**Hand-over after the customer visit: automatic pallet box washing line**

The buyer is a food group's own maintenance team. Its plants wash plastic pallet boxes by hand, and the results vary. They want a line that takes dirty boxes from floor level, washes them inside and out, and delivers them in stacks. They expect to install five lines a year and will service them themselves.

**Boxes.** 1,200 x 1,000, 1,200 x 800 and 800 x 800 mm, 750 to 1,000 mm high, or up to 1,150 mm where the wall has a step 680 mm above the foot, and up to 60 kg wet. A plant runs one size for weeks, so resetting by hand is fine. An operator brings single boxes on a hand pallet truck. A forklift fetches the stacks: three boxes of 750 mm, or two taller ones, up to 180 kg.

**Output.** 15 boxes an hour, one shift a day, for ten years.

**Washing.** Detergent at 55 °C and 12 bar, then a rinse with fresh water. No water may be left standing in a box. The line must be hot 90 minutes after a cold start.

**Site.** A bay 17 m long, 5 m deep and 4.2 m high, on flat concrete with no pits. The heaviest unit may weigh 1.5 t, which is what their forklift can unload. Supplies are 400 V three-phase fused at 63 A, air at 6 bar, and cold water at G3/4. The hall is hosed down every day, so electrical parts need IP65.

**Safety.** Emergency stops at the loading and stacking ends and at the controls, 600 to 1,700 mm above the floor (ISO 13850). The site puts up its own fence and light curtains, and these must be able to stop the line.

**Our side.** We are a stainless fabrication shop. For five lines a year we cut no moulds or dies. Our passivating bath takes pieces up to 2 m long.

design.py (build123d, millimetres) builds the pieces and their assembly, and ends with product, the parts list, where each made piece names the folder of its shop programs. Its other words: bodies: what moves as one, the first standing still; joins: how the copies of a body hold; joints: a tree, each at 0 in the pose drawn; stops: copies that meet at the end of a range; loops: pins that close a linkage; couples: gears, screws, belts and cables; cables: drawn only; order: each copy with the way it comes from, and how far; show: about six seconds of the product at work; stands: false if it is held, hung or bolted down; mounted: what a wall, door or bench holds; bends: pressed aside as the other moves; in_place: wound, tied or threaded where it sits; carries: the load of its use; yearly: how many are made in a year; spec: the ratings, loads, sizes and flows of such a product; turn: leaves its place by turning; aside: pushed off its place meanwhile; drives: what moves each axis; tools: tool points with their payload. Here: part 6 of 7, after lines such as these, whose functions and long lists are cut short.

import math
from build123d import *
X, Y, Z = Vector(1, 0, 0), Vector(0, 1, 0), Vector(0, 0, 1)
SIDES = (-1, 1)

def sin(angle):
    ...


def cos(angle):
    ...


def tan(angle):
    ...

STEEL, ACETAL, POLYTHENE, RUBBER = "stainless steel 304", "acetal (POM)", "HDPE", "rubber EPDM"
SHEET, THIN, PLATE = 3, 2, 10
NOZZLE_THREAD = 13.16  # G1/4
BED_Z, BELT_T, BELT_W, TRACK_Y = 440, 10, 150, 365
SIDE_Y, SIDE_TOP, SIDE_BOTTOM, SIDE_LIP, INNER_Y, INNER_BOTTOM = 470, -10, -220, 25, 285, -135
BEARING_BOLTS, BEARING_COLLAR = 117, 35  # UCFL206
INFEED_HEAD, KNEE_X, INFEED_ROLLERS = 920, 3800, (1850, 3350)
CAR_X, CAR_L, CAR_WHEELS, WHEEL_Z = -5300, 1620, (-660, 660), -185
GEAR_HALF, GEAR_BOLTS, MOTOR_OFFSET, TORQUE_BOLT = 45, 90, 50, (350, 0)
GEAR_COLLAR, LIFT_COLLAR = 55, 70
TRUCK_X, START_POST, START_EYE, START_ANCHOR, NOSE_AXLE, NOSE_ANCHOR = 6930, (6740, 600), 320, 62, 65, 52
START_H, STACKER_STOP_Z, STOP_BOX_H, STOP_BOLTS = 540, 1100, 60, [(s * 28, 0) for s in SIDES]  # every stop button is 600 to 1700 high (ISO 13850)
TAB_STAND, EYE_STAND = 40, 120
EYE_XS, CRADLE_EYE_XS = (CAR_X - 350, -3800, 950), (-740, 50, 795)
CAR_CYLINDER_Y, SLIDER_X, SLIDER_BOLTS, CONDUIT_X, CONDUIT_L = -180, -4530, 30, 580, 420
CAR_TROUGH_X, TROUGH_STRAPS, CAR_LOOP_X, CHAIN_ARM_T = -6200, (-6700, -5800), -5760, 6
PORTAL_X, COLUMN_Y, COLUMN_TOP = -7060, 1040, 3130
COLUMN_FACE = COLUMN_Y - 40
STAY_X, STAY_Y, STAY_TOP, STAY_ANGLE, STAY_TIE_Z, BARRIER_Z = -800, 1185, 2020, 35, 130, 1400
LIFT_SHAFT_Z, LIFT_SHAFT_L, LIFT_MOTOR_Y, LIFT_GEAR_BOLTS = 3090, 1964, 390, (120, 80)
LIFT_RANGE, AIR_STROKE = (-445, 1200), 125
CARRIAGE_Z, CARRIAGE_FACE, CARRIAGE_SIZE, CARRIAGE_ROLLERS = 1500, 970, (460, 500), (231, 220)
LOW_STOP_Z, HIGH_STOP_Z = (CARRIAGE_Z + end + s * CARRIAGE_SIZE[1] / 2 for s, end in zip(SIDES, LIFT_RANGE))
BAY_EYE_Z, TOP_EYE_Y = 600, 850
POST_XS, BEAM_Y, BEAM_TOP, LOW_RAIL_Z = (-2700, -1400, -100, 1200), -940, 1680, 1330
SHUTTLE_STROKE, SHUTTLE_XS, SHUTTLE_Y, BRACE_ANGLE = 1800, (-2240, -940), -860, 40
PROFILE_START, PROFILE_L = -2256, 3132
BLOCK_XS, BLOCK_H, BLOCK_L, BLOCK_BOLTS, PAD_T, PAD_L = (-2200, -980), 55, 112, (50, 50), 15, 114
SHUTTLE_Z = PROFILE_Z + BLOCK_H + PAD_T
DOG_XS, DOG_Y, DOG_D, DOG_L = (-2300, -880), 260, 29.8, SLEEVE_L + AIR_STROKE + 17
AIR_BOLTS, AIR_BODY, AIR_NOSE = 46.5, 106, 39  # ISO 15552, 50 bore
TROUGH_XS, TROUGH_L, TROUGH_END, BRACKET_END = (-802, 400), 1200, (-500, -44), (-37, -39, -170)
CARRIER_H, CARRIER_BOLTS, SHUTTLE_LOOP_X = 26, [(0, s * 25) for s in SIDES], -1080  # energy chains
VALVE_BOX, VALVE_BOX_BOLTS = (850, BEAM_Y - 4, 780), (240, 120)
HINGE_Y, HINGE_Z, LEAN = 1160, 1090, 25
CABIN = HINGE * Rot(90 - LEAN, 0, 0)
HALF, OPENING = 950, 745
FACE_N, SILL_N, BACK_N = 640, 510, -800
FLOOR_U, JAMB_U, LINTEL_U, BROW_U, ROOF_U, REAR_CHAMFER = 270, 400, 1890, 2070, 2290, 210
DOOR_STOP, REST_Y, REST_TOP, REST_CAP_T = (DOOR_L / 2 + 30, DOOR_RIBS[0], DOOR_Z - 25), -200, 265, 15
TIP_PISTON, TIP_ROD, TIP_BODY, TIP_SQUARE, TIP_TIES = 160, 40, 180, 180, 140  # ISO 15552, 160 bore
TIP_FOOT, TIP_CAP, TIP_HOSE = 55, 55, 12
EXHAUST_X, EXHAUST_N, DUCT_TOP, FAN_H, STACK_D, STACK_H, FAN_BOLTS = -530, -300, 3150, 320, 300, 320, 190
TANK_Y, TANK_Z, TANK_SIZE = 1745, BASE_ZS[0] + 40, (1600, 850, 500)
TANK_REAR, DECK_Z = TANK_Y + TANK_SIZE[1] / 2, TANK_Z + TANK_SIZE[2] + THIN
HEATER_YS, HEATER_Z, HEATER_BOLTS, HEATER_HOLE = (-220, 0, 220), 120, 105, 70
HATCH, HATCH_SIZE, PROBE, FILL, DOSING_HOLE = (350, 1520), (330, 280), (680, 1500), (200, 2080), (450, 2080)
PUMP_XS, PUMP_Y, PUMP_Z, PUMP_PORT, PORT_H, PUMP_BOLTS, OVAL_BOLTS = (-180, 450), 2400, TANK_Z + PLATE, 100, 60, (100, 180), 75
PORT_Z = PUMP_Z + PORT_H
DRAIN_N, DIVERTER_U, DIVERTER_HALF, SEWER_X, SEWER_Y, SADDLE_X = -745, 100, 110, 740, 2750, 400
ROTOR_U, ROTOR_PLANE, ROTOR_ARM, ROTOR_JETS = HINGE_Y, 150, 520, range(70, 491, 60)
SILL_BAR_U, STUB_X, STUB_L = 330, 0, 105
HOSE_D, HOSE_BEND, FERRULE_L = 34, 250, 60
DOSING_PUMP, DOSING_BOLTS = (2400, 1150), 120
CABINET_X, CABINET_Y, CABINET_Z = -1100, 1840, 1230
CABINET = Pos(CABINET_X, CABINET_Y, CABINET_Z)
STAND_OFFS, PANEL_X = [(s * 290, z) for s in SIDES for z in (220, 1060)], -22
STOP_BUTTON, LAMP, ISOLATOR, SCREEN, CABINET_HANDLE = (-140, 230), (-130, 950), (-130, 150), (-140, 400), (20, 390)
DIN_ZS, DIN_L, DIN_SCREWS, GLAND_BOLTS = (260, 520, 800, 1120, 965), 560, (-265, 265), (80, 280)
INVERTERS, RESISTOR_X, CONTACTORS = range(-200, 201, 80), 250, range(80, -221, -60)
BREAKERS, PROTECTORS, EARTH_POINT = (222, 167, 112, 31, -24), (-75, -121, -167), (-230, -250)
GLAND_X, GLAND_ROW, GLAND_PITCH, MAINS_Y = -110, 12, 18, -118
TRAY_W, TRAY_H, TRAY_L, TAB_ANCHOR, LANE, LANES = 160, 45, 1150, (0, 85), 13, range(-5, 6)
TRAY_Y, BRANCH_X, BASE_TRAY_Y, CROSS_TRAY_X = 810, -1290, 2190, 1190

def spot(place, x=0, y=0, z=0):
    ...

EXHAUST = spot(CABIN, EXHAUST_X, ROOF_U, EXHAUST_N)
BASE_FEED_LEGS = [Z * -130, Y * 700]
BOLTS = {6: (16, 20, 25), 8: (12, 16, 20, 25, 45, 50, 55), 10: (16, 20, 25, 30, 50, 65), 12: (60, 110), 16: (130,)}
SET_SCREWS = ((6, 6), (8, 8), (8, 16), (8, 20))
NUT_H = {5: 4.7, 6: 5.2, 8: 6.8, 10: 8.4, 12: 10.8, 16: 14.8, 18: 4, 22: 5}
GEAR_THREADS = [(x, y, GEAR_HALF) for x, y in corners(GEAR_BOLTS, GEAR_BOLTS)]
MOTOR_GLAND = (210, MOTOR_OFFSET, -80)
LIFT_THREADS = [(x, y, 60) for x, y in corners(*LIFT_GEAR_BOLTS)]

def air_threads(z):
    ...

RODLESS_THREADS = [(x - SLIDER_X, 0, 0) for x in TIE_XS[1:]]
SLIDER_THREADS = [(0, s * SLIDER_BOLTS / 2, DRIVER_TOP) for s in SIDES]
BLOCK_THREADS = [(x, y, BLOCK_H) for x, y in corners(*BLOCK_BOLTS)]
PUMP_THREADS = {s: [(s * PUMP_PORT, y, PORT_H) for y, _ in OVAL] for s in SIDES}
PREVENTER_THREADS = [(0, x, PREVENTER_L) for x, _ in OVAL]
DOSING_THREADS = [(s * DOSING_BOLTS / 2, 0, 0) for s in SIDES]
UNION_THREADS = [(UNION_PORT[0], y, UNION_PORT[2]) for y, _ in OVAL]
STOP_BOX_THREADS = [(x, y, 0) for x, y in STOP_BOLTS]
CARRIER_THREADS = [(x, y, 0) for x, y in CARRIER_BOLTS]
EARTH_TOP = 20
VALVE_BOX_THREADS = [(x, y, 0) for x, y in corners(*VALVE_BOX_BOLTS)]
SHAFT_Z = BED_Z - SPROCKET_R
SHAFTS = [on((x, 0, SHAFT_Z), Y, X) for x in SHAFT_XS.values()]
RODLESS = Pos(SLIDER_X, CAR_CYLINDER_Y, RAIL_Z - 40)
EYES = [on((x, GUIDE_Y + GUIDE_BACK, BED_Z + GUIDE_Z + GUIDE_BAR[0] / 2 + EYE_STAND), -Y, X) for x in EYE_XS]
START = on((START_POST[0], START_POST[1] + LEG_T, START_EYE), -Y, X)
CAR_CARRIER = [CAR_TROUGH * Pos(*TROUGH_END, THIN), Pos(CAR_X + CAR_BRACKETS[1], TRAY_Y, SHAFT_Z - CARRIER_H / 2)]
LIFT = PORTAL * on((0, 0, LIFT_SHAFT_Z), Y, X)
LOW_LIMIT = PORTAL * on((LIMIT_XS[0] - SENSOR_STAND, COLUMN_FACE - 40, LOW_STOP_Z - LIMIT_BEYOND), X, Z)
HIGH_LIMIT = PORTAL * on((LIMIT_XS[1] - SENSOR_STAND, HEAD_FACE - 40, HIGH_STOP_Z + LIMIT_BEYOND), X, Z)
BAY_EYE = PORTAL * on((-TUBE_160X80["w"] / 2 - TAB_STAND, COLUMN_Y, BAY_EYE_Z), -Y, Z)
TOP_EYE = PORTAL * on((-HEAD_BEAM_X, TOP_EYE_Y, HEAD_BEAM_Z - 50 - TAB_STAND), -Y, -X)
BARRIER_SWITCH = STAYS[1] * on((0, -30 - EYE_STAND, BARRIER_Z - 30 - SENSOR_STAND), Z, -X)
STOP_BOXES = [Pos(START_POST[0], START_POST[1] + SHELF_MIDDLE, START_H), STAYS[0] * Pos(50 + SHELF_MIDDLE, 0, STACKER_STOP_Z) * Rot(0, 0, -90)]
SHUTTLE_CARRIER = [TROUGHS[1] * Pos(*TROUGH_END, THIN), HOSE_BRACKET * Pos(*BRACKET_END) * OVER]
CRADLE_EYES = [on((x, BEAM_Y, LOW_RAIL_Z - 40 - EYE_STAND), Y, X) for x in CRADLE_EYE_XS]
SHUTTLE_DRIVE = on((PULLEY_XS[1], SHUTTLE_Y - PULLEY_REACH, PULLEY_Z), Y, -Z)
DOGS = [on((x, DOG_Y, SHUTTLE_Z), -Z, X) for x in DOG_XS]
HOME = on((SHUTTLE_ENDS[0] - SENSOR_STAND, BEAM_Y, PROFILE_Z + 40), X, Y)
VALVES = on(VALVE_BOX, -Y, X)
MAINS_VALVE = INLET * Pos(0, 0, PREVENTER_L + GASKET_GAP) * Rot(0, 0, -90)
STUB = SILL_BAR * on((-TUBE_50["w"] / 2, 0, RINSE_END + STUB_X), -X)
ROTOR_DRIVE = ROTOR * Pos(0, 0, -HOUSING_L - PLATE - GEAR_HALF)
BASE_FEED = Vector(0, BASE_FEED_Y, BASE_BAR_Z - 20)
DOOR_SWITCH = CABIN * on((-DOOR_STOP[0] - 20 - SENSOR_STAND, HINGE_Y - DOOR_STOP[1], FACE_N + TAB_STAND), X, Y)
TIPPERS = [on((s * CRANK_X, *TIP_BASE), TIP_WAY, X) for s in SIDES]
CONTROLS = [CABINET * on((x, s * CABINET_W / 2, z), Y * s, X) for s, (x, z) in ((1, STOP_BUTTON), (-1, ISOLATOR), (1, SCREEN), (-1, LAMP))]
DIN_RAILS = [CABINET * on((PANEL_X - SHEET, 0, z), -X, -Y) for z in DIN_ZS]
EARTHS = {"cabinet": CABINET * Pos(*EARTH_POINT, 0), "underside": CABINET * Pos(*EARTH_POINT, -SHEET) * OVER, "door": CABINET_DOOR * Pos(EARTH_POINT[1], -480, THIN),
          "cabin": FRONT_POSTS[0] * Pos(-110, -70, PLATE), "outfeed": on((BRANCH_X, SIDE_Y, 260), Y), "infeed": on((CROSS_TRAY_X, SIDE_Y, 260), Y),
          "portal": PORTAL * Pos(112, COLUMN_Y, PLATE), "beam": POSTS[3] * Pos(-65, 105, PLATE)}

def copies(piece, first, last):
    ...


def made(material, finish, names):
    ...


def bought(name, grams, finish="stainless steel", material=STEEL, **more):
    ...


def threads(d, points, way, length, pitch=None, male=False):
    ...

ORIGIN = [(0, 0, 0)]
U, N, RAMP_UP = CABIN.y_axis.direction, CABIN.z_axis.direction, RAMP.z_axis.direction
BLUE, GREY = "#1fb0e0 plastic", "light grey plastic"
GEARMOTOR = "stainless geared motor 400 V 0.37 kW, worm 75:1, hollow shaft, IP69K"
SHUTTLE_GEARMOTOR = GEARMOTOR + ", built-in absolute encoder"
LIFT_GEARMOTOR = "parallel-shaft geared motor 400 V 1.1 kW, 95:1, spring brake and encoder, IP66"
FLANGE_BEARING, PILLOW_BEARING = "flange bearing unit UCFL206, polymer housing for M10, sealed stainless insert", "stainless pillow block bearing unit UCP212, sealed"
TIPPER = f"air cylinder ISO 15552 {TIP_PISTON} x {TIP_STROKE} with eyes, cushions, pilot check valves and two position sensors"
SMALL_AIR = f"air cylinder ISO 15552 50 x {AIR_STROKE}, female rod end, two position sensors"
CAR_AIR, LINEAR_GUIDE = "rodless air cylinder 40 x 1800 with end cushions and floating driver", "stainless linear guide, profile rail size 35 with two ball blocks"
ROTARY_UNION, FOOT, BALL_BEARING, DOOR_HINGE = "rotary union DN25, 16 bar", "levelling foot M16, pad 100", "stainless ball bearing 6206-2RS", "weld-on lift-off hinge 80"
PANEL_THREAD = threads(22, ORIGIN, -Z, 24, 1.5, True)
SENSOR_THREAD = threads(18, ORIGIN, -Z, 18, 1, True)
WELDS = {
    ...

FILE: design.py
    "Shuttle tie-1": [*copies("Shuttle arm", 1, 2), *copies("Shuttle brace", 1, 2)],
    "Shuttle brace-1": ["Shuttle brace-2"],
    "Shuttle pad-2": ["Hose bracket-1"],
    "Cabinet roof-1": ["Cabinet lintel-1"],
    "Hose trough-1": copies("Trough strap", 1, 2),
    "Tank rear-1": ["Tank end-1", "Heater end-1", "Tank deck-1", "Wall collar-1", "Overflow pipe-1", "Drain valve-1"],
    "Tank end-1": ["Clean out frame-1"],
    "Base bearer-1": ["Tank end-1", "Heater end-1", *copies("Tank rib", 1, 4)],
    "Base bearer-3": ["Tank end-1", "Heater end-1", *copies("Tank rib", 1, 4)],
    "Sill bar-1": [*copies("Side bar", 1, 2), *copies("Tube cap", 13, 14), "Hose stub-1"],
    "Wall collar-7": ["Cabin floor-1", "Hose stub-1"],
    "Check valve-1": ["Feed pipe-1", "Branch block-1"],
    "Check valve-2": ["Rinse manifold-1", "Rinse link-1"],
    "Rinse link-1": ["Wall collar-6"],
    "Header inlet-1": ["Rinse link-1", "Spray header-1"],
    "Jamb-1": ["Sensor tab-1"],
    "Base link-1": [*copies("Base bar", 1, 2), "Base feed-1"],
    "Cradle rail-4": copies("Rail arm", 1, 2),
    "Rest post-1": ["Floor plate-1", "Rest cap-1"],
    "Idler slide-1": ["Chain axle-1"],
    "Shuttle arm-1": ["Mast bracket-1"],
    "Dog mast-1": [*copies("Dog plate", 1, 2), "Dog stand-1"],
    "Guide sleeve-5": copies("Dog plate", 1, 2),
    "Cradle rail-5": copies("Rail arm", 3, 4),
    "Rest post-2": ["Floor plate-2", "Rest cap-2"],
    "Idler slide-2": ["Chain axle-2"],
    "Shuttle arm-2": ["Mast bracket-2"],
    "Dog mast-2": [*copies("Dog plate", 3, 4), "Dog stand-2"],
    "Guide sleeve-6": copies("Dog plate", 3, 4),
    "Lower cheek-1": ["Thrust axle-1"],
    "Upper cheek-1": ["Thrust axle-2"],
    "Lower cheek-2": ["Thrust axle-3"],
    "Upper cheek-2": ["Thrust axle-4"],
    "Lower cheek-3": ["Thrust axle-5"],
    "Upper cheek-3": ["Thrust axle-6"],
    "Lower cheek-4": ["Thrust axle-7"],
    "Upper cheek-4": ["Thrust axle-8"],
    "Guide bracket-8": ["Chain arm-1"],
    "Clamp packer-1": ["Shuttle spine-1", "Clamp block-3"],
}


def cable(d, *points, finish="grey rubber"):
    """A cable from corner to corner, bent to four diameters; a body's name among the points says what carries those that follow."""
    body, run = "frame", []
    for point in points:
        if isinstance(point, str):
            body = point
        else:
            run.append((body, Vector(point)))
    ways = [(b - a).normalized() for (_, a), (_, b) in zip(run, run[1:])]
    through = [(*run[0], ways[0])]
    for (body, corner), before, after in zip(run[1:], ways, ways[1:]):
        back = 4 * d * tan(before.get_angle(after) / 2) + 1
        through += [(body, corner - before * back, before), (body, corner + after * back, after)]
    return {"d": d, "finish": finish, "through": [[body, list(point), list(way)] for body, point, way in [*through, (*run[-1], ways[-1])]]}


def route(start, *moves):
    """Corners from a start; a move is a point, a body's name, or the coordinates that change."""
    points = list(start)
    for move in moves:
        if isinstance(move, dict):
            last = next(point for point in reversed(points) if not isinstance(point, str))
            move = [move.get(axis, value) for axis, value in zip("xyz", Vector(last))]
        points.append(move if isinstance(move, str) else Vector(*move))
    return points


def to(**coordinates):
    return coordinates


def lead(d, start, *moves):
    return cable(d, *route(start, *moves))


def hose(start, *moves, d=8):
    return cable(d, *route(start, *moves), finish=GREY)


LAID, RAISED = PLATE + THIN + 7, 120


def drop(row, lane):
    """From the terminal strip through the gland plate into the branch tray."""
    y = lane * GLAND_PITCH
    return route([spot(CABINET, PANEL_X - 20, 2 * y + row * 9, DIN_ZS[0] - 30)], to(z=CABINET_Z + 190), spot(CABINET, GLAND_X + row * GLAND_ROW, y, 60), to(z=CABINET_Z - 70),
                 to(x=row * GLAND_ROW - HALF - 50, z=CABINET_Z - 170), to(z=220), (BRANCH_X + lane * LANE, CABINET_Y + row * 130, RAISED), to(z=LAID))


def leftward(lane):
    return route(drop(-1, lane), to(y=TRAY_Y - lane * LANE))


def rightward(lane):
    return route(drop(-1, lane + 3), to(y=TRAY_Y + lane * LANE), to(x=CROSS_TRAY_X + lane * LANE))


def rearward(lane):
    return route(drop(1, -lane), to(y=BASE_TRAY_Y + lane * LANE))


def from_valves(lane):
    """From the underside of the valve box into the tray under the infeed."""
    return route([spot(VALVES, lane * 20, -147, 50)], to(z=400), (CROSS_TRAY_X + lane * LANE, -680, RAISED), to(z=LAID))


def air_main(lane):
    return route(from_valves(lane), to(y=TRAY_Y + lane * LANE))


def field_lead(lane):
    """From the valve box's second row of glands into the upper layer of the trays."""
    return route([spot(VALVES, lane * 20, -147, 80)], to(z=380), (CROSS_TRAY_X + lane * LANE, -720, RAISED), to(z=LAID + 12))


def field_main(lane):
    return route(field_lead(lane), to(y=TRAY_Y + lane * LANE))


def to_loading_place(start, y):
    """Under the rear side of infeed and ramp, and round the floor guide's tabs."""
    return route(start, to(y=SIDE_Y - 15 + y), to(z=BED_Z + SIDE_BOTTOM - 4), to(x=KNEE_X), to(x=5000, z=4), to(y=830 + y))


def carrier(ends, body, x, y=0):
    """The line of an energy chain: from its fixed end along the trough, round its loop about x, to its towed end."""
    fixed, towed = (spot(end, z=CARRIER_H / 2) + Y * y for end in ends)
    centre, r = Vector(x, fixed.Y, (fixed.Z + towed.Z) / 2), (towed.Z - fixed.Z) / 2 / cos(15)
    return [fixed - X * 20, body, *[centre - Vector(sin(a), 0, cos(a)) * r for a in range(15, 180, 30)], towed - X * 20]


def car_loop(lane):
    """Leaves the tray for the car's energy chain."""
    run, x = carrier(CAR_CARRIER, "car", CAR_LOOP_X, -10 * lane), CAR_TROUGH_X + TROUGH_L / 2
    return route(leftward(lane), to(x=x + 130), (x + 20, run[0].Y, run[0].Z), *run, to(x=CAR_X + CONDUIT_X))


def up_column(start, x, side=1):
    return route(start, to(x=PORTAL_X + 200 + x), to(z=RAISED - 5), to(y=side * (COLUMN_Y + 58)), to(x=PORTAL_X + x, z=300))


def to_head(start, x):
    """Up the rear column between the thrust rollers' tracks, and round the stay."""
    return route(up_column(start, x), to(z=2380), to(y=STAY_Y + 50), to(z=2720), to(y=COLUMN_Y + 58))


def finger_loop(side):
    """Hangs from the stay's brace and rises to the carriage."""
    return [to(z=2250), to(y=side * STAY_Y), to(x=PORTAL_X - 280), to(z=1050), "lift" if side < 0 else "rear lift", to(y=side * (CARRIAGE_FACE - 16)), to(z=CARRIAGE_Z + 80), to(x=PORTAL_X), to(z=CARRIAGE_Z + 32.5)]

def shuttle_loop(k):
    """Along the trough, and through the shuttle's energy chain."""
    run = carrier(SHUTTLE_CARRIER, "shuttle", SHUTTLE_LOOP_X, 5 * k)
    return route([(VALVE_BOX[0] + 100, run[0].Y, VALVE_BOX[2] + 147)], to(z=1200), to(x=1080), to(z=run[0].Z), *run, to(x=BLOCK_XS[1] + 100), to(z=SHUTTLE_Z + 55 + 5 * k), to(y=SHUTTLE_Y))


def door_hose():
    """Hangs in one plane, square to the hinge, so that the cradle's swing bends it without twisting it."""
    ferrule = HOSE_TAIL + Y * FERRULE_L
    through = [("frame", spot(STUB, z=STUB_L), -U), ("frame", spot(STUB, z=STUB_L + FERRULE_L), -U),
               ("cradle", ferrule + (Y + Z) * HOSE_BEND, -Z), ("cradle", ferrule, -Y), ("cradle", HOSE_TAIL, -Y)]
    return {"d": HOSE_D, "finish": GREY, "through": [[body, list(point), list(way)] for body, point, way in through]}


def link(row, first, last, height):
    """Loops above or below from one module to another on the same DIN rail."""
    return cable(6, *[spot(DIN_RAILS[row], x, y, 30) for x, y in (first, (first[0], height), (last[0], height), last)])


def earth_screw(name):
    return spot(EARTHS[name], z=EARTH_TOP)


def bond(start, *moves):
    return cable(7, *route([earth_screw(start)], *moves), finish="green plastic")


def in_cabinet(d, *points):
    return cable(d, *[spot(CABINET, *point) for point in points])


# Supplies
#   400 V, 3 phases and earth, 63 A: site > Isolator > Main breaker > Branch breaker-2 > Power supply, and
#     Main breaker > Contactor-1 and -2 > busbar > Branch breaker-1 (Inverters), Contactor-3 (heating), Motor protector-1 to -3 (pumps, fan); 58 A in all.
#   Earth: Terminal strip > a boss each on cabinet, door, cabin, outfeed, infeed, portal and shuttle beam, 16 mm2; motors, heaters and the car have it in their cables.
#   The sealed cabinet sheds its 250 W through 2.9 m2 of wall, 20 K above the room.
#   24 V, 10 A: Power supply > PLC, Safety relay, Operator panel, coils, valves and sensors.
#   Air, 6 bar: site > regulator and dump valve in the Valve box > valve terminal. The box's pressure switch, on the bus, lets the cradle start only above 5 bar.
# Drivers and inputs, all through the Terminal strip
#   Inverter-1 to -5 (4 A): Gearmotor-1 to -4 and the Shuttle gearmotor (1.1 A, peak 1.7 A), 4G1.5 screened.
#   Inverter-6: Lift gearmotor (2.6 A, peak 3.9 A) and, from its brake output, the brake, 4G1.5 + 2 x 1; the encoder goes to the PLC's counter, 8 x 0.25.
#     Its chopper feeds what the sinking lift gives back into the Braking resistor (760 V, 1.9 A), 2 x 1.5.
#   Contactor-1 and -2, in series: the Safety relay drops them and the dump valve, which cuts every drive, when Stop button-1 to -4 is struck or the Barrier leaves Safety switch-2.
#     Until Safety switch-1 sees the door shut, it keeps Contactor-4 and -5 (pumps) open and the rotor's Inverter in safe torque off; if one of them sticks, it drops Contactor-1 and -2.
#     The line has no guards of its own: the site's fence switches and light curtains are wired into the same loop at the Terminal strip.
#   Contactor-3 > Branch breaker-3, -4 and -5 (16 A) > one Heater each (13 A), on a 4G2.5 of its own.
#   Contactor-4: Wash pump (8 A), 4G2.5. Contactor-5: Rinse pump; Contactor-6: Exhaust fan, 4G1.5.
#   PLC outputs: contactor coils, Signal lamp, Water valves, Dosing pump. PLC inputs: Tank probe, Proximity sensor-1 and -2, 4 x 0.34.
#   Valve box, on one hybrid cable (24 V, bus, stop circuits), Proximity sensor-3, Stop button-2 to -4, Safety switch-1 and -2, the shuttle's encoder.
BEHIND_N = BACK_N - 60
HOSE_TAIL = sum(BASE_FEED_LEGS, BASE_FEED)
EARTH_RUN = [to(z=100), to(x=BRANCH_X), to(z=LAID + 14), to(y=TRAY_Y - 45)]
CABLES = [
    # Mains, and the wiring in the cabinet
    lead(24, [spot(CONTROLS[1], z=-60)], to(x=CABINET_X + GLAND_X, y=CABINET_Y + MAINS_Y), to(z=CABINET_Z - 90), to(x=-HALF - 16, z=CABINET_Z - 200), to(z=RAISED), to(y=SEWER_Y)),
    in_cabinet(12, (ISOLATOR[0], -320, ISOLATOR[1] + 11), (ISOLATOR[0], -320, 660), (-55, -185, 680), (-55, -185, DIN_ZS[2] - 45)),
    in_cabinet(6, (-55, -BREAKERS[1], DIN_ZS[2] + 45), (-55, -BREAKERS[1], DIN_ZS[4] - 45)),
    in_cabinet(6, (-55, -BREAKERS[1], DIN_ZS[4] + 45), (-55, -BREAKERS[1], DIN_ZS[3] - 62.5)),
    *[in_cabinet(6, (-70, -a, DIN_ZS[4] - 45), (-70, -b, DIN_ZS[2] + 55)) for a, b in zip(PROTECTORS, CONTACTORS[3:])],
    in_cabinet(6, (-42, -CONTACTORS[1], DIN_ZS[2] + 55), (-42, -CONTACTORS[1], 888), (-42, -BREAKERS[0], 888), (-42, -BREAKERS[0], DIN_ZS[4] - 45)),
    in_cabinet(7, *[(x, -CONTACTORS[2], z) for x, z in ((-60, DIN_ZS[2] - 55), (-60, 700), (-170, 700), (-170, 885), (-75, 885), (-75, DIN_ZS[4] - 45))]),
    *[link(4, (a - 8, -45), (b + 8, -45), -72) for a, b in zip(BREAKERS[2:], (BREAKERS[3], BREAKERS[4] - 16))],
    *[in_cabinet(6, *[(x, -y, z) for x, z in ((-60, DIN_ZS[4] + 45), (-60, 1045), (-220, 1045), (-220, 340), (-58, 340), (-58, DIN_ZS[0] + 30))]) for y in BREAKERS[2:]],
    in_cabinet(5, (STOP_BUTTON[0], 330, STOP_BUTTON[1]), (STOP_BUTTON[0], 300, STOP_BUTTON[1]), (-200, 300, 260), (-200, 300, 950), (-200, -70, 950), (-125, -70, 990), (-125, -70, DIN_ZS[3] - 32)),
    in_cabinet(5, (LAMP[0], -330, LAMP[1]), (LAMP[0], 60, LAMP[1]), (LAMP[0], 60, 1030), (-70, 60, 1030), (-70, 60, DIN_ZS[3] - 50)),
    in_cabinet(5, (-40, -70, DIN_ZS[3] - 50), (-40, -70, DIN_ZS[2] + 55)),
    in_cabinet(6, (SCREEN[0], 330, SCREEN[1]), (SCREEN[0], 290, SCREEN[1]), (SCREEN[0], 290, 1030), (-70, 150, 1035), (-70, 150, DIN_ZS[3] - 50)),
    in_cabinet(12, (-45, 200, DIN_ZS[3] - 50), (-45, 200, 1000), (-45, 262, 930), (-45, 262, 400), (-45, 214, 340), (-45, 214, DIN_ZS[0] + 30)),
    *[in_cabinet(8, (-45, y, DIN_ZS[1] - 85), (-45, y, DIN_ZS[0] + 30)) for y in INVERTERS],
    *[in_cabinet(8, (-45, -x, DIN_ZS[2] - 55), (-45, -x, 710), (-45, y, 640), (-45, y, DIN_ZS[0] + 30)) for x, y in zip(CONTACTORS[3:], (0, 80, 160))],
    in_cabinet(6, (-70, -BREAKERS[0], DIN_ZS[4] - 45), (-70, -BREAKERS[0], 895), (-115, -BREAKERS[0], 860), (-115, -BREAKERS[0], DIN_ZS[1] + 85)),
    *[link(1, (a + 10, 85), (b - 10, 85), 115) for a, b in zip(INVERTERS, INVERTERS[1:])],
    link(1, (INVERTERS[-1] - 15, -85), (RESISTOR_X, -80), -115),
    *[link(2, (a - 4, 55), (b + 4, 55), 85) for a, b in zip(CONTACTORS, CONTACTORS[1:])],
    link(2, (150, 45), (CONTACTORS[0] + 10, 55), 85),
    link(3, (175, 62.5), (75, 50), 95),
    link(3, (62, 50), (-10, 50), 95),
    # Cabin
    lead(10, rearward(5), to(x=-830), to(z=1400), spot(CABIN, -830, 2100, BEHIND_N), spot(CABIN, -830, ROOF_U + 20, -600), spot(CABIN, EXHAUST_X, ROOF_U + 20, -490),
         to(z=DUCT_TOP + 350), to(x=EXHAUST_X + 300), to(y=EXHAUST.Y + 30)),
    lead(10, rearward(4), to(x=620), to(z=1370), spot(CABIN, 620, ROTOR_U + MOTOR_OFFSET, BEHIND_N), spot(ROTOR_DRIVE, 620, *MOTOR_GLAND[1:]), spot(ROTOR_DRIVE, *MOTOR_GLAND)),
    lead(12, rearward(3), to(x=PUMP_XS[0] + 240), to(z=PUMP_Z + 810), to(y=PUMP_Y), to(x=PUMP_XS[0] + 140)),
    lead(10, rearward(2), to(x=330), to(z=PUMP_Z + 470), to(y=PUMP_Y + 95), to(x=PUMP_XS[1] - 50)),
    lead(5, rearward(1), to(x=FILL[0]), to(z=DECK_Z + PLATE + 55), to(y=FILL[1] + 85)),
    lead(5, rearward(0), to(x=spot(MAINS_VALVE, z=55).X), to(z=PORT_Z), spot(MAINS_VALVE, 0, 85, 55)),
    *[lead(12, rearward(k - 3), to(x=830 + 15 * k), to(z=420 - 20 * k), to(y=TANK_Y + y), to(z=TANK_Z + HEATER_Z + 40)) for k, y in enumerate(HEATER_YS)],
    lead(5, rearward(-4), to(x=812), to(z=950), to(y=DOSING_PUMP[0]), to(x=HALF - 50), to(z=DOSING_PUMP[1] - 80)),
    lead(5, rearward(-5), to(x=812), to(z=770), to(y=PROBE[1]), to(x=PROBE[0]), to(z=DECK_Z + PLATE + 70)),
    hose([(HALF - 135, DOSING_PUMP[0], DOSING_PUMP[1] - 20)], to(x=DOSING_HOLE[0]), (*DOSING_HOLE, 900), to(z=DECK_Z - 60)),
    hose([(HALF - 118, DOSING_PUMP[0], DOSING_PUMP[1] - 55)], to(z=900), to(y=SEWER_Y), to(z=400)),  # from the site's drum of detergent
    lead(5, field_main(2), to(x=-HALF - 9), to(z=1500), spot(CABIN, -HALF - 9, JAMB_U, FACE_N - 40), spot(CABIN, -HALF - 9, HINGE_Y - DOOR_STOP[1], FACE_N - 40),
         spot(CABIN, -HALF - 9, HINGE_Y - DOOR_STOP[1], FACE_N + TAB_STAND), spot(DOOR_SWITCH, z=-40)),
    # A DN25 wash-down hose of 20 bar, 1450 long and swaged on at both ends, crosses the hinge to the door's jets
    door_hose(),
    # Outfeed and car
    lead(10, leftward(2), to(x=-3990), to(z=RAISED), to(y=MOTOR_GLAND[2]), to(z=SHAFT_Z - MOTOR_OFFSET), spot(SHAFTS[1], *MOTOR_GLAND)),
    lead(5, leftward(1), to(x=EYES[1].position.X), to(z=RAISED), to(y=520), spot(EYES[1], z=-70), spot(EYES[1], z=-40)),
    lead(10, car_loop(0), to(y=200), to(y=MOTOR_GLAND[2], z=SHAFT_Z - MOTOR_OFFSET), spot(SHAFTS[2], *MOTOR_GLAND)),
    lead(5, car_loop(-1), to(y=730, z=SHAFT_Z + 21), to(y=520), to(x=EYES[0].position.X), spot(EYES[0], z=-70), spot(EYES[0], z=-40)),
    # The energy chains' links are drawn as one strand
    cable(CARRIER_H, *carrier(CAR_CARRIER, "car", CAR_LOOP_X), finish=GREY),
    cable(CARRIER_H, *carrier(SHUTTLE_CARRIER, "shuttle", SHUTTLE_LOOP_X), finish=GREY),
    # Stacker
    lead(12, to_head(leftward(-2), 24), to(z=LIFT_SHAFT_Z + 150), spot(LIFT, 105, -150, 900), spot(LIFT, 105, -150, LIFT_MOTOR_Y - 140)),
    lead(7, to_head(leftward(-3), 11), to(z=LIFT_SHAFT_Z + 250), spot(LIFT, 0, -250, LIFT_MOTOR_Y - 445), to(z=LIFT_SHAFT_Z + 180)),
    lead(5, to_head(leftward(-4), 0), to(z=COLUMN_TOP + 30), to(y=COLUMN_Y), to(x=PORTAL_X - 220), to(z=HIGH_LIMIT.position.Z), to(y=HIGH_LIMIT.position.Y), spot(HIGH_LIMIT, z=-40)),
    lead(5, leftward(-5), to(x=PORTAL_X - 60), to(z=RAISED), to(y=COLUMN_FACE - 6), to(z=LOW_STOP_Z - 180), spot(LOW_LIMIT, z=-80), spot(LOW_LIMIT, z=-40)),
    lead(5, to_head(field_main(1), -11), to(z=COLUMN_TOP + 60), to(x=PORTAL_X - 240), to(y=TOP_EYE_Y + 75), to(z=TOP_EYE.position.Z), spot(TOP_EYE, z=-75), spot(TOP_EYE, z=-40)),
    lead(5, field_main(0), to(x=BAY_EYE.position.X), to(z=RAISED), to(y=COLUMN_Y + 75), spot(BAY_EYE, z=-75), spot(BAY_EYE, z=-40)),
    lead(5, field_main(-1), to(x=PORTAL_X + STAY_X), to(y=STAY_Y - 34), to(z=BARRIER_Z - 160), to(y=BARRIER_SWITCH.position.Y), spot(BARRIER_SWITCH, z=-40)),
    lead(5, field_main(-2), to(x=PORTAL_X + STAY_X + 30), to(y=34 - STAY_Y), to(z=STACKER_STOP_Z - 80), spot(STOP_BOXES[1], -80, 0, -40), spot(STOP_BOXES[1], -80, 0, 30), spot(STOP_BOXES[1], -38, 0, 30)),
    # Infeed and shuttle
    lead(10, rightward(0), to(y=MOTOR_GLAND[2]), to(z=SHAFT_Z - MOTOR_OFFSET), spot(SHAFTS[0], *MOTOR_GLAND)),
    lead(12, rightward(1), *from_valves(1)[::-1]),
    lead(10, rightward(2), to(y=-700), (POST_XS[3] + 47, BEAM_Y, 200), to(z=1150), spot(SHUTTLE_DRIVE, 340, *MOTOR_GLAND[1:]), spot(SHUTTLE_DRIVE, *MOTOR_GLAND)),
    lead(5, from_valves(3), to(y=540), to(z=EYES[2].position.Z), to(x=EYE_XS[2]), spot(EYES[2], z=-40)),
    *[lead(5, [spot(VALVES, x, 147, 70)], to(z=z), to(x=eye.position.X), to(z=eye.position.Z), spot(eye, z=-40)) for eye, x, z in zip(CRADLE_EYES, (-130, -110, 0), (1100, 1110, 1100))],
    lead(5, to_loading_place(from_valves(4), 0), to(x=START_POST[0]), to(z=START_EYE), spot(START, z=-40)),
    lead(5, to_loading_place(field_lead(4), 7), to(x=START_POST[0] + 15), to(z=START_H + 30), spot(STOP_BOXES[0], 15, 38, 30)),
    lead(5, [spot(VALVES, 130, 147, 40)], to(z=1000), (POST_XS[3] - 45, BEAM_Y + 44, 1100), to(z=BEAM_TOP - 90), to(x=PROFILE_START - 100), to(z=HOME.position.Z), to(y=BEAM_Y), spot(HOME, z=-40)),
    lead(5, [spot(VALVES, 130, 147, 70)], to(z=1100), to(x=spot(SHUTTLE_DRIVE, y=70).X), spot(SHUTTLE_DRIVE, 340, 70, MOTOR_GLAND[2]), spot(SHUTTLE_DRIVE, MOTOR_GLAND[0], 70, MOTOR_GLAND[2])),
    # Earth
    bond("cabinet", to(z=CABINET_Z + 80), spot(CABINET, -45, -212, 80), to(z=CABINET_Z + DIN_ZS[0] - 30)),
    bond("cabinet", to(z=EARTHS["door"].position.Z), earth_screw("door")),
    bond("underside", to(z=RAISED), to(x=earth_screw("cabin").X, y=earth_screw("cabin").Y), earth_screw("cabin")),
    bond("cabin", to(z=100), to(x=BRANCH_X), to(y=560), to(z=earth_screw("outfeed").Z), earth_screw("outfeed")),
    bond("cabin", *EARTH_RUN, to(x=earth_screw("portal").X), to(z=100), to(y=COLUMN_Y), earth_screw("portal")),
    bond("cabin", *EARTH_RUN, to(x=CROSS_TRAY_X), to(y=560), to(z=earth_screw("infeed").Z), earth_screw("infeed")),
    bond("cabin", *EARTH_RUN, to(x=earth_screw("beam").X), to(y=-600), to(z=100), to(y=earth_screw("beam").Y), earth_screw("beam")),
    # Air
    hose([spot(VALVES, 125, -147, 50)], to(z=400), (CROSS_TRAY_X + 5 * LANE, -660, RAISED), to(z=LAID + 10), to(y=SEWER_Y), d=TIP_HOSE),
    hose(from_valves(5), to(y=BASE_TRAY_Y + 5 * LANE), to(x=100), to(z=800), spot(CABIN, 100, DIVERTER_U, DRAIN_N - 200), to(x=45)),
    *[hose(air_main(lane), to(x=tipper.position.X), f"{side} barrel", spot(tipper, 0, -200, 85), spot(tipper, 0, -TIP_SQUARE / 2, 85), d=TIP_HOSE)
      for lane, side, tipper in zip((-2, -1), ("left", "right"), TIPPERS)],
    hose(air_main(-3), to(x=SLIDER_X + 250), to(z=90), to(y=CAR_CYLINDER_Y), spot(RODLESS, 250, 0, 30), spot(RODLESS, 150, 0, 30)),
    *[hose(up_column(air_main(lane), -24, s), *finger_loop(s)) for lane, s in zip((-5, -4), SIDES)],
    *[hose(shuttle_loop(s), to(x=x, y=SHUTTLE_Y + (60 if s > 0 else 0)), to(y=DOG_Y), to(z=SHUTTLE_Z + 380), to(x=dog.position.X - s * 32.5)) for s, x, dog in zip(SIDES, SHUTTLE_XS, DOGS)],
]

product = {
    "name": "Automatic pallet box washing line",
    "yearly": 5,
    # Steel pieces over 2 m long don't fit the passivating tank, and are pickled with paste after welding
    "pieces": {
        **made(STEEL, "stainless steel", [
            "Cable tray", "Anchor tab", "Trough strap", "Sole plate", "Front post", "Post sleeve", "Base side rail", "Rear post", "Post plate", "Base bearer",
            "Tube cap", "Cylinder lug", "Pump deck", "Tank trough", "Tank rear", "Tank rib", "Clean out frame", "Clean out cover", "Tank end", "Heater end",
            "Heater pad", "Tank deck", "Oval pad", "Filter box", "Drawer runner", "Filter front", "Filter rear", "Filter sill", "Pipe saddle", "Wall collar",
            "Suction pipe", "Oval flange", "Overflow pipe", "Return pipe", "Sewer pipe", "Drain spout", "Cabin floor", "Left wall", "Right wall", "Cabin back",
            "Back rib", "Air inlet", "Rinse bar", "Rinse manifold", "Manifold cap", "Rinse pipe", "Cabin roof", "Spray header", "Side bar", "Sill bar",
            "Hose stub", "Rinse link", "Header inlet", "Feed pipe", "Branch block", "Cabin brow", "Jamb", "Jamb foot", "Lifting eye", "Exhaust duct", "Duct flange", "Hood bar",
            "Bar sleeve", "Cabinet loop", "Fine drawer", "Coarse drawer", "Handle", "Tank lid", "Lid plug", "Rotor housing", "Inner spacer", "Outer spacer",
            "Rotor shaft", "Rotor hub", "Spray arm", "Arm cap", "Hub disc", "Rotor motor plate", "Wash pipe", "Exhaust stack", "Stack baffle", "Door",
            "Cradle arm", "Door rib", "Stop rib", "Base bar", "Base link", "Base feed", "Seal lip", "Cradle leg", "Elbow plate", "Cradle cheek", "Torque tube", "Trunnion",
            "Cradle post", "Keeper strip", "Cradle rail", "Wide skid", "Rail pad", "Rail arm", "Post foot", "Rest post", "Rest cap", "Gusset", "Rim keeper",
            "Crank hub", "Crank plate", "Clevis pin", "End washer", "Hood", "Hood cheek", "Cabinet shell", "Cabinet floor", "Cabinet sill", "Cabinet lintel",
            "Cabinet roof", "Doubler", "Stand off", "Tapped tab", "Cabinet door", "Mounting plate", "Car rail", "Rail tie", "Outrigger", "Set down bar",
            "Outfeed side", "Infeed front side", "Infeed rear side", "Cross member", "Leg", "End leg", "Roller axle", "Nose axle", "Ramp front side",
            "Ramp rear side", "Guide bracket", "Splice plate", "Front nose bracket", "Rear nose bracket", "Car front side", "Car rear side", "Car conduit",
            "Drive bracket", "Chain arm", "Wheel rib", "Wheel axle", "Head shaft", "Tail shaft", "Torque arm", "Car guide bar", "Outfeed guide bar",
            "Infeed guide bar", "Ramp guide bar", "Guide arm", "Sensor tab", "Eye tab", "Floor guide", "Slotted tab", "Start post", "Column plate", "Column",
            "Column sleeve", "Column cap", "Rating plate", "Chain axle", "Slide pad", "Idler slide", "Lift stop", "Stay spacer", "Stay tie", "Stay post", "Floor plate",
            "Stay brace", "Barrier cup", "Barrier", "Stop shelf", "Carriage plate", "Lower cheek", "Upper cheek", "Thrust axle", "Guide sleeve", "Clamp block",
            "Switch flag", "Finger arm", "Arm sleeve", "Float sleeve", "Float spacer", "King post", "Arm strut", "Finger", "Guide rod", "Toe", "Head plate", "Head beam", "Torque plate",
            "Lift shaft", "Chain spacer", "Clamp plate", "Sprocket cover", "Shuttle post", "Shuttle beam", "Low rail", "Beam cap", "Jack cap", "Rail seat",
            "Shuttle stop", "Shuttle motor plate", "Pulley axle", "Hose trough", "Valve box bar", "Shuttle shaft", "Shuttle spine", "Shuttle arm",
            "Shuttle tie", "Shuttle brace", "Shuttle pad", "Hose bracket", "Dog plate", "Mast bracket", "Dog mast", "Clamp packer", "Dog stand", "Dog",
            "Belt shim", "Belt comb",
        ]),
        **made(POLYTHENE, BLUE, ["Car guide strip", "Outfeed guide strip", "Infeed guide strip", "Ramp guide strip"]),
        **made(POLYTHENE, "white plastic", ["Car wear strip", "Outfeed wear strip", "Infeed wear strip", "Ramp wear strip"]),
        **made(ACETAL, "white plastic", ["Belt roller", "Flanged wheel", "Thrust roller", "Eye bush"]),
        **made(RUBBER, "dark grey rubber", ["Side seal", "Top seal", "Bottom seal"]),
        **{f"Bolt M{d}x{length}": {"bought": f"ISO4017 M{d}x{length}", "finish": "stainless steel"} for d, lengths in BOLTS.items() for length in lengths},
        **{f"Set screw M{d}x{length}": {"bought": f"ISO4026 M{d}x{length}", "finish": "stainless steel"} for d, length in SET_SCREWS},
        **{f"Cap screw {size}": {"bought": f"ISO4762 {size}", "finish": "stainless steel"} for size in ("M5x10", "M8x25")},
        **{f"Countersunk screw {size}": {"bought": f"ISO10642 {size}", "finish": "stainless steel"} for size in ("M6x20", "M8x25")},
        **{f"Nut M{d}": {"bought": f"ISO4032 M{d}", "finish": "stainless steel"} for d in (5, 6, 8, 10, 12, 16)},
        "Anchor": bought("stainless stud anchor M12 x 110 with washer and nut", 50),
        "Short anchor": bought("stainless stud anchor M12 x 100 with washer and nut", 47),
        "Large washer": bought("stainless washer ISO 7093-1 M12, 13 x 37 x 3", 22),
        "Nozzle": bought("stainless flat-fan spray nozzle G1/4", 22, threads=threads(NOZZLE_THREAD, ORIGIN, -Z, 7, male=True)),
        "Cone nozzle": bought("stainless full-cone spray nozzle G1/4, 120 degrees", 18, threads=threads(NOZZLE_THREAD, ORIGIN, -Z, 7, male=True)),
        "Check valve": bought("stainless non-return valve DN25, metal seat, weld ends, 16 bar", 450),
        "Backflow preventer": bought("backflow preventer EN 12729 type BA, DN25, oval flanges", 1900, threads=threads(10, PREVENTER_THREADS, -Z, 15)),
        "Clean out gasket": bought("EPDM gasket 2 mm for tank door 340 x 320", 85, "black rubber", RUBBER),
        "Rest screw": bought("stainless thrust screw M16 x 60 with acetal pad 45", 230, threads=threads(16, [(0, 0, -24)], -Z, 60, male=True)),
        "Carrier end": bought("end link of energy chain 26 x 38", 30, GREY, "PA6-GF30", threads=threads(6, CARRIER_THREADS, Z, 10)),
        "Stop box": bought("stainless push-button enclosure 76 x 76 x 60, IP66", 420, threads=threads(6, STOP_BOX_THREADS, Z, 12) + threads(22, [(0, 0, STOP_BOX_H)], -Z, 30, 1.5)),
        "Signal lamp": bought("LED signal lamp 24 V 0.5 W, 22 mm, IP66", 30, "white plastic", "PC", threads=PANEL_THREAD),
        "Key": bought("parallel key DIN 6885 A 8 x 7 x 40", 17),
        "Crank key": bought("parallel key DIN 6885 A 16 x 10 x 100", 122),
        "Lift key": bought("parallel key DIN 6885 A 8 x 7 x 90", 39),
        "Oval gasket": bought("EPDM gasket 2 mm for oval flange DN25", 11, "black rubber", RUBBER),
        "Housing gasket": bought("EPDM flange gasket 150 x 81 x 2", 28, "black rubber", RUBBER),
        "Earth boss": bought("weld-on earth stud M8 with screw and cable lugs", 130),
        "Circlip": bought("circlip DIN 471 30 x 1.5", 4, material="stainless spring steel 301", flexible=True),
        "Roller clip": bought("circlip DIN 471 24 x 1.2", 2, material="stainless spring steel 301", flexible=True),
        "Outer ring": bought(BALL_BEARING, 140),
        "Inner ring": bought(BALL_BEARING, 60),
        "Lip seal": bought("shaft seal 35 x 52 x 7", 12, "black rubber", "rubber FKM"),
        "Guide bush": bought("polymer plain bush 30 x 34 x 30", 9, "white plastic", ACETAL),
        "Bearing flange": bought(FLANGE_BEARING, 190, GREY, "PA6-GF30"),
        "Bearing insert": bought(FLANGE_BEARING, 220, threads=threads(6, [(-22, 0, BEARING_COLLAR)], X, 7)),
        "Pillow block": bought(PILLOW_BEARING, 4000),
        "Pillow insert": bought(PILLOW_BEARING, 900, threads=threads(8, [(-38, 0, 32)], X, 8)),
        "Foot stem": bought(FOOT, 380, threads=threads(16, [(0, 0, 170)], -Z, 76, male=True)),
        "Foot pad": bought(FOOT, 160, "black plastic", "PA6-GF30"),
        "Belt sprocket": bought("moulded sprocket for modular belt, 18 teeth, bore 30", 600, "white plastic", "PA6", threads=threads(8, [(-30, 0, 30)], X, 15)),
        "Chain sprocket": bought("stainless sprocket 12B-1, 21 teeth, bore 30", 1900, threads=threads(8, [(-30, 0, 22)], X, 15)),
        "Chain idler": bought("idler sprocket 12B-1, 21 teeth, bore 25", 300, GREY, "PA6"),
        "Drive pulley": bought("stainless timing pulley 25 AT10, 32 teeth, bore 30", 2200, threads=threads(8, [(-30, 0, -24)], X, 15)),
        "Idler pulley": bought("idler pulley 100 x 25, bore 25", 350, GREY, ACETAL),
        "Infeed belt": bought("modular plastic conveyor chain 150 wide with high-friction top for slopes, pitch 25.4, 405 links", 9000, BLUE, ACETAL),
        "Outfeed belt": bought("modular plastic conveyor chain 150 wide, pitch 25.4, 7.2 m", 6300, BLUE, ACETAL),
        "Car belt": bought("modular plastic conveyor chain 150 wide, pitch 25.4, 3.7 m", 3200, BLUE, ACETAL),
        "Lift chain": bought("stainless roller chain 12B-1, 304 links, three with extended pins", 6700),
        "Shuttle belt": bought("endless toothed belt 25 AT10, 5.88 m", 900, "white plastic", "TPU"),
        "Gearmotor": bought(GEARMOTOR, 17000, threads=threads(8, GEAR_THREADS, -Z, 18)),
        "Gearmotor output": bought(GEARMOTOR, 760, threads=threads(8, [(-22.5, 0, -GEAR_COLLAR)], X, 7.5)),
        "Shuttle gearmotor": bought(SHUTTLE_GEARMOTOR, 17300, threads=threads(8, GEAR_THREADS, -Z, 18)),
        "Shuttle gearmotor output": bought(SHUTTLE_GEARMOTOR, 760, threads=threads(8, [(-22.5, 0, -GEAR_COLLAR)], X, 7.5)),
        "Lift gearmotor": bought(LIFT_GEARMOTOR, 33000, threads=threads(10, LIFT_THREADS, -Z, 20)),
        "Lift gearmotor output": bought(LIFT_GEARMOTOR, 920, threads=threads(8, [(-22.5, 0, -LIFT_COLLAR)], X, 7.5)),
        "Tipping cylinder": bought(TIPPER, 15500, "aluminium", "aluminium 6063-T6"),
        "Tipping rod": bought(TIPPER, 10000),
        "Air cylinder": bought(SMALL_AIR, 1200, "aluminium", "aluminium 6063-T6",
                               threads=threads(8, air_threads(0), -Z, 18) + threads(8, air_threads(-AIR_BODY - AIR_STROKE), Z, 18)),
        "Air rod": bought(SMALL_AIR, 650, threads=threads(12, [(0, 0, AIR_NOSE)], -Z, 24)),
        "Car cylinder": bought(CAR_AIR, 9000, "aluminium", "aluminium 6063-T6", threads=threads(8, RODLESS_THREADS, Z, 18)),
        "Car slider": bought(CAR_AIR, 1200, "aluminium", "aluminium 6063-T6"),
        "Car driver": bought(CAR_AIR, 700, threads=threads(8, SLIDER_THREADS, -Z, 12)),
        "Profile rail": bought(LINEAR_GUIDE, 19700),
        "Rail block": bought(LINEAR_GUIDE, 1450, threads=threads(8, BLOCK_THREADS, -Z, 14)),
        "Union body": bought(ROTARY_UNION, 3200, "brass", "brass CW617N", threads=threads(10, UNION_THREADS, X, 20)),
        "Union rotor": bought(ROTARY_UNION, 350, threads=threads(24, [(0, 0, -220)], -Z, 22, 1.5)),
        "Wash pump": bought("vertical multistage pump 400 V 4 kW, 6.2 m3/h at 13 bar", 64000, threads=[t for s in SIDES for t in threads(10, PUMP_THREADS[s], X * -s, 20)]),
        "Rinse pump": bought("vertical multistage pump 400 V 0.75 kW, 6 bar", 26000, threads=[t for s in SIDES for t in threads(10, PUMP_THREADS[s], X * -s, 20)]),
        "Dosing pump": bought("detergent dosing pump 24 V 15 W", 1500, GREY, "PP", threads=threads(6, DOSING_THREADS, Z, 16)),
        "Heater": bought("flanged immersion heater 400 V 9 kW with gasket, thermostat and thermal cut-out", 4000),
        "Tank probe": bought("level and Pt100 temperature probe 24 V", 900),

        "Water valve": bought("solenoid water valve G3/4, 24 V 10 W", 1200),
        "Diverter valve": bought("three-way valve DN65 with weld ends and air actuator", 11000),
        "Drain valve": bought("ball valve 2 inch with weld ends", 2800),
        "Exhaust fan": bought("stainless duct fan 300, 400 V 0.37 kW", 18000),
        "Clamp band": bought("duct clamp band 300, a clip with EPDM lining", 400, "dark grey plastic"),
        "Valve box": bought("stainless box with 24 V valve terminal, air regulator and pressure switch, IP66", 7500,
                            threads=threads(8, VALVE_BOX_THREADS, Z, 14) + threads(22, [(-147, 0, 55)], X, 32, 1.5)),
        "Photocell": bought("photoelectric sensor M18, 24 V, IP69K", 70, threads=SENSOR_THREAD),
        "Proximity sensor": bought("inductive sensor M18, 24 V, IP69K", 70, threads=SENSOR_THREAD),
        "Safety switch": bought("fail-safe inductive sensor M18, 24 V, two channels, PL d, IP69K", 90, threads=SENSOR_THREAD),
        "Sensor nut": bought("thin nut M18 x 1", 8, threads=threads(18, ORIGIN, Z, NUT_H[18], 1)),
        "Panel nut": bought("thin nut M22 x 1.5", 10, threads=threads(22, ORIGIN, Z, NUT_H[22], 1.5)),
        "Stop button": bought("emergency stop button 22, two channels, IP69K", 80, "red plastic", "PA6", threads=PANEL_THREAD),
        "Isolator": bought("main isolator switch 400 V 63 A, IP66", 350, GREY, "PA6", threads=PANEL_THREAD),
        "Operator panel": bought("touch panel 5.7 inch, 24 V, IP65", 350, "dark grey plastic", "PC", threads=PANEL_THREAD),
        "Cabinet lock": bought("hygienic door screw M8 with sealing collar", 55, threads=threads(8, [(0, 0, -24)], Z, 20, male=True)),
        "Grommet": bought("rubber grommet for a hole of 24", 2, "black rubber", RUBBER),
        "Conduit bush": bought("push-in cable grommet for DN25 pipe", 9, "grey rubber", RUBBER),
        "Hinge pin leaf": bought(DOOR_HINGE, 100),
        "Hinge eye leaf": bought(DOOR_HINGE, 70),
        "Cabinet gasket": bought("self-adhesive EPDM hollow door gasket 16 x 9.5", 400, "blue rubber", RUBBER),
        "Gland plate": bought("cable gland plate with 23 grommets, IP66", 300, GREY, "PA6"),
        "DIN rail": bought("DIN rail 35 x 7.5", 190, "zinc steel", "galvanised steel DX51D"),
        "Terminal strip": bought("terminal strip with earth terminals, on DIN rail clip", 900, GREY, "PA6 V0"),
        "Inverter": bought("frequency inverter 400 V 1.5 kW with braking chopper and brake output, on DIN rail clip", 1100, "dark grey plastic", "PC-ABS V0"),
        "Braking resistor": bought("aluminium-cased braking resistor 400 ohm, 5 kJ a cycle, with thermal cut-out, on DIN rail clip", 400, "aluminium", "aluminium 6063-T6"),
        "Contactor": bought("contactor 70 A AC-1, coil 24 V, on DIN rail clip", 850, GREY, "PA6 V0"),
        "Main breaker": bought("circuit breaker 63 A with type B residual current trip, on DIN rail clip", 900, "white plastic", "PA6 V0"),
        "Branch breaker": bought("three-pole circuit breaker 16 A, on DIN rail clip", 360, "white plastic", "PA6 V0"),
        "Motor protector": bought("electronic motor circuit breaker 1 to 12 A, on DIN rail clip", 400, GREY, "PA6 V0"),
        "PLC": bought("PLC 24 V with 32 inputs and 24 outputs, on DIN rail clip", 800, "dark grey plastic", "PC-ABS V0"),
        "Safety relay": bought("configurable two-channel safety relay 24 V, four inputs and two output groups, on DIN rail clip", 300, "yellow plastic", "PC V0"),
        "Power supply": bought("power supply 400 V to 24 V 10 A, on DIN rail clip", 900, "aluminium", "aluminium 5052-H32"),
        "Pallet box": bought("plastic pallet box 1200 x 1000", 40000, "#d2202c plastic", POLYTHENE, prop=True),
        "Pallet truck": bought("stainless hand pallet truck", 75000, prop=True),
    },
    "bodies": {
        "frame": [],
        "rotor": [*copies("Inner ring", 1, 2), "Inner spacer-1", "Rotor shaft-1", "Rotor hub-1", *copies("Spray arm", 1, 2), *copies("Arm cap", 1, 2), "Hub disc-1",
            "Circlip-1", "Key-1", "Gearmotor output-1", "Set screw M8x8-1", "Union rotor-1", *copies("Nozzle", 1, 17)],
        "cradle": ["Door-1", *copies("Cradle arm", 1, 2), *copies("Door rib", 1, 2), *copies("Cradle leg", 1, 2), *copies("Cradle cheek", 1, 4), "Torque tube-1",
            *copies("Elbow plate", 1, 4), *copies("Base bar", 1, 2), "Base link-1", "Base feed-1", *copies("Stop rib", 1, 2), *copies("Cone nozzle", 22, 29), "Seal lip-1", *copies("Tapped tab", 1, 2),
            *copies("Bolt M8x45", 1, 2), *copies("Nut M8", 1, 2), *copies("Rail pad", 1, 8), *copies("Post foot", 1, 2), *copies("Bolt M10x25", 11, 18),
            *copies("Trunnion", 1, 2), *copies("Cradle post", 1, 2), *copies("Keeper strip", 1, 2), *copies("Cradle rail", 1, 5), *copies("Wide skid", 1, 2),
            *copies("Rail arm", 1, 4), *copies("Bolt M10x25", 19, 22), "Rim keeper-1", *copies("Bolt M8x12", 1, 2), *copies("Pillow insert", 1, 2), *copies("Set screw M8x8", 2, 3),
            *copies("Crank key", 1, 2), *copies("Crank hub", 1, 2), *copies("Crank plate", 1, 4), *copies("Set screw M8x20", 1, 2), *copies("Clevis pin", 3, 4),
            *copies("End washer", 3, 4), *copies("Bolt M10x20", 7, 8)],
        "left barrel": ["Tipping cylinder-1", *copies("Eye bush", 1, 2)],
        "right barrel": ["Tipping cylinder-2", *copies("Eye bush", 5, 6)],
        "left ram": ["Tipping rod-1", *copies("Eye bush", 3, 4)],
        "right ram": ["Tipping rod-2", *copies("Eye bush", 7, 8)],
        "car": ["Car slider-1", "Car front side-1", "Car rear side-1", "Car conduit-1", *copies("Cross member", 12, 13), "Tapped tab-9",
            *copies("Guide bracket", 5, 8), "Drive bracket-1", *copies("Wheel rib", 1, 4), *copies("Wheel axle", 1, 4), *copies("Conduit bush", 1, 2),
            *copies("End washer", 17, 20), *copies("Bolt M10x20", 33, 36), *copies("Bolt M8x20", 21, 22), *copies("Bolt M8x20", 27, 28), "Gearmotor-4",
            "Torque arm-3", *copies("Bearing flange", 5, 6), *copies("Bearing flange", 9, 10), *copies("Bolt M10x25", 31, 34), *copies("Bolt M10x25", 39, 42),
            *copies("Nut M10", 13, 16), *copies("Nut M10", 21, 24), *copies("Bolt M8x16", 9, 13), *copies("Car wear strip", 1, 2),
            *copies("Countersunk screw M6x20", 1, 10), *copies("Nut M6", 5, 14), *copies("Car belt", 1, 2), *copies("Car guide bar", 1, 2),
            *copies("Guide arm", 1, 4), "Eye tab-1", *copies("Car guide strip", 1, 2), *copies("Bolt M6x20", 1, 10), "Photocell-1", "Sensor nut-2",
            "Car driver-1", "Chain arm-1", "Carrier end-2", *copies("Bolt M6x16", 5, 6)],
        "infeed": ["Head shaft-1", "Key-2", *copies("Key", 5, 6), "Gearmotor output-2", "Set screw M8x8-4", *copies("Belt sprocket", 1, 2),
            *copies("Set screw M8x16", 1, 2), *copies("Bearing insert", 1, 2), *copies("Set screw M6x6", 1, 2)],
        "outfeed": ["Head shaft-2", "Key-3", *copies("Key", 7, 8), "Gearmotor output-3", "Set screw M8x8-5", *copies("Belt sprocket", 3, 4),
            *copies("Set screw M8x16", 3, 4), *copies("Bearing insert", 3, 4), *copies("Set screw M6x6", 3, 4)],
        "car belts": ["Head shaft-3", "Key-4", *copies("Key", 9, 10), "Gearmotor output-4", "Set screw M8x8-6", *copies("Belt sprocket", 5, 6),
            *copies("Set screw M8x16", 5, 6), *copies("Bearing insert", 5, 6), *copies("Set screw M6x6", 5, 6)],
        "outfeed tail": ["Tail shaft-1", *copies("Key", 11, 12), *copies("Belt sprocket", 7, 8), *copies("Set screw M8x16", 7, 8), *copies("Bearing insert", 7, 8),
            *copies("Set screw M6x6", 7, 8)],
        "car tail": ["Tail shaft-2", *copies("Key", 13, 14), *copies("Belt sprocket", 9, 10), *copies("Set screw M8x16", 9, 10), *copies("Bearing insert", 9, 10),
            *copies("Set screw M6x6", 9, 10)],
        "lift": ["Carriage plate-1", *copies("Wheel axle", 5, 8), *copies("Guide sleeve", 1, 2), "Clamp block-1", *copies("Guide bush", 1, 4),
            *copies("End washer", 23, 26), *copies("Bolt M10x20", 43, 46), "Air cylinder-1", *copies("Bolt M8x25", 5, 8), *copies("Chain spacer", 1, 4),
            "Clamp plate-1", *copies("Bolt M8x45", 3, 6),
            *copies("Lower cheek", 1, 2), *copies("Upper cheek", 1, 2), *copies("Thrust axle", 1, 4), *copies("Roller clip", 1, 4)],
        "rear lift": ["Carriage plate-2", *copies("Wheel axle", 9, 12), *copies("Guide sleeve", 3, 4), "Clamp block-2", *copies("Switch flag", 1, 2),
            *copies("Guide bush", 5, 8), *copies("End washer", 27, 30), *copies("Bolt M10x20", 47, 50), "Air cylinder-2", *copies("Bolt M8x25", 9, 12),
            *copies("Chain spacer", 5, 8), "Clamp plate-2", *copies("Bolt M8x45", 7, 10),
            *copies("Lower cheek", 3, 4), *copies("Upper cheek", 3, 4), *copies("Thrust axle", 5, 8), *copies("Roller clip", 5, 8)],
        "front fingers": ["Air rod-1", "Finger arm-1", "Float sleeve-1", "Float spacer-1", *copies("Large washer", 1, 2), "King post-1", *copies("Arm strut", 1, 2), *copies("Finger", 1, 2),
            *copies("Guide rod", 1, 2), *copies("Toe", 1, 2), *copies("Bolt M8x16", 34, 37), "Bolt M12x60-1", *copies("Bolt M12x60", 3, 4), *copies("Arm sleeve", 1, 2)],
        "rear fingers": ["Air rod-2", "Finger arm-2", "Float sleeve-2", "Float spacer-2", *copies("Large washer", 3, 4), "King post-2", *copies("Arm strut", 3, 4), *copies("Finger", 3, 4), *copies("Guide rod", 3, 4),
            *copies("Toe", 3, 4), *copies("Bolt M8x16", 38, 41), "Bolt M12x60-2", *copies("Bolt M12x60", 5, 6), *copies("Arm sleeve", 3, 4)],
        "lift shaft": ["Lift shaft-1", *copies("Key", 15, 16), "Lift key-1", "Lift gearmotor output-1", "Set screw M8x8-7", *copies("Chain sprocket", 1, 2),
            *copies("Set screw M8x16", 11, 12), *copies("Bearing insert", 11, 12), *copies("Set screw M6x6", 11, 12)],
        "shuttle": [*copies("Rail block", 1, 2), "Shuttle spine-1", *copies("Shuttle arm", 1, 2), "Shuttle tie-1", *copies("Shuttle brace", 1, 2),
            *copies("Shuttle pad", 1, 2), "Hose bracket-1", *copies("Dog plate", 1, 4), *copies("Guide sleeve", 5, 6), *copies("Dog stand", 1, 2), "Clamp block-3",
            *copies("Guide bush", 9, 12), *copies("Air cylinder", 3, 4), *copies("Bolt M8x20", 33, 40), *copies("Bolt M8x25", 17, 28),
            *copies("Belt shim", 1, 2), "Belt comb-1", "Clamp plate-3",
            *copies("Mast bracket", 1, 2), *copies("Dog mast", 1, 2), *copies("Bolt M10x20", 52, 55), "Clamp packer-1", "Carrier end-4", *copies("Bolt M6x16", 13, 14)],
        "shuttle pulley": ["Shuttle gearmotor output-1", "Shuttle shaft-1", *copies("Key", 17, 18), "Drive pulley-1", "Set screw M8x16-13", "Set screw M8x8-8"],
        "left dog": ["Air rod-3", "Dog-1"],
        "right dog": ["Air rod-4", "Dog-2"],
        **{name.lower().replace("-", " "): [name] for name in [*copies("Belt roller", 1, 12), *copies("Flanged wheel", 1, 12), *copies("Thrust roller", 1, 8), *copies("Chain idler", 1, 2),
            "Idler pulley-1", *copies("Pallet box", 1, 4)]},
    },
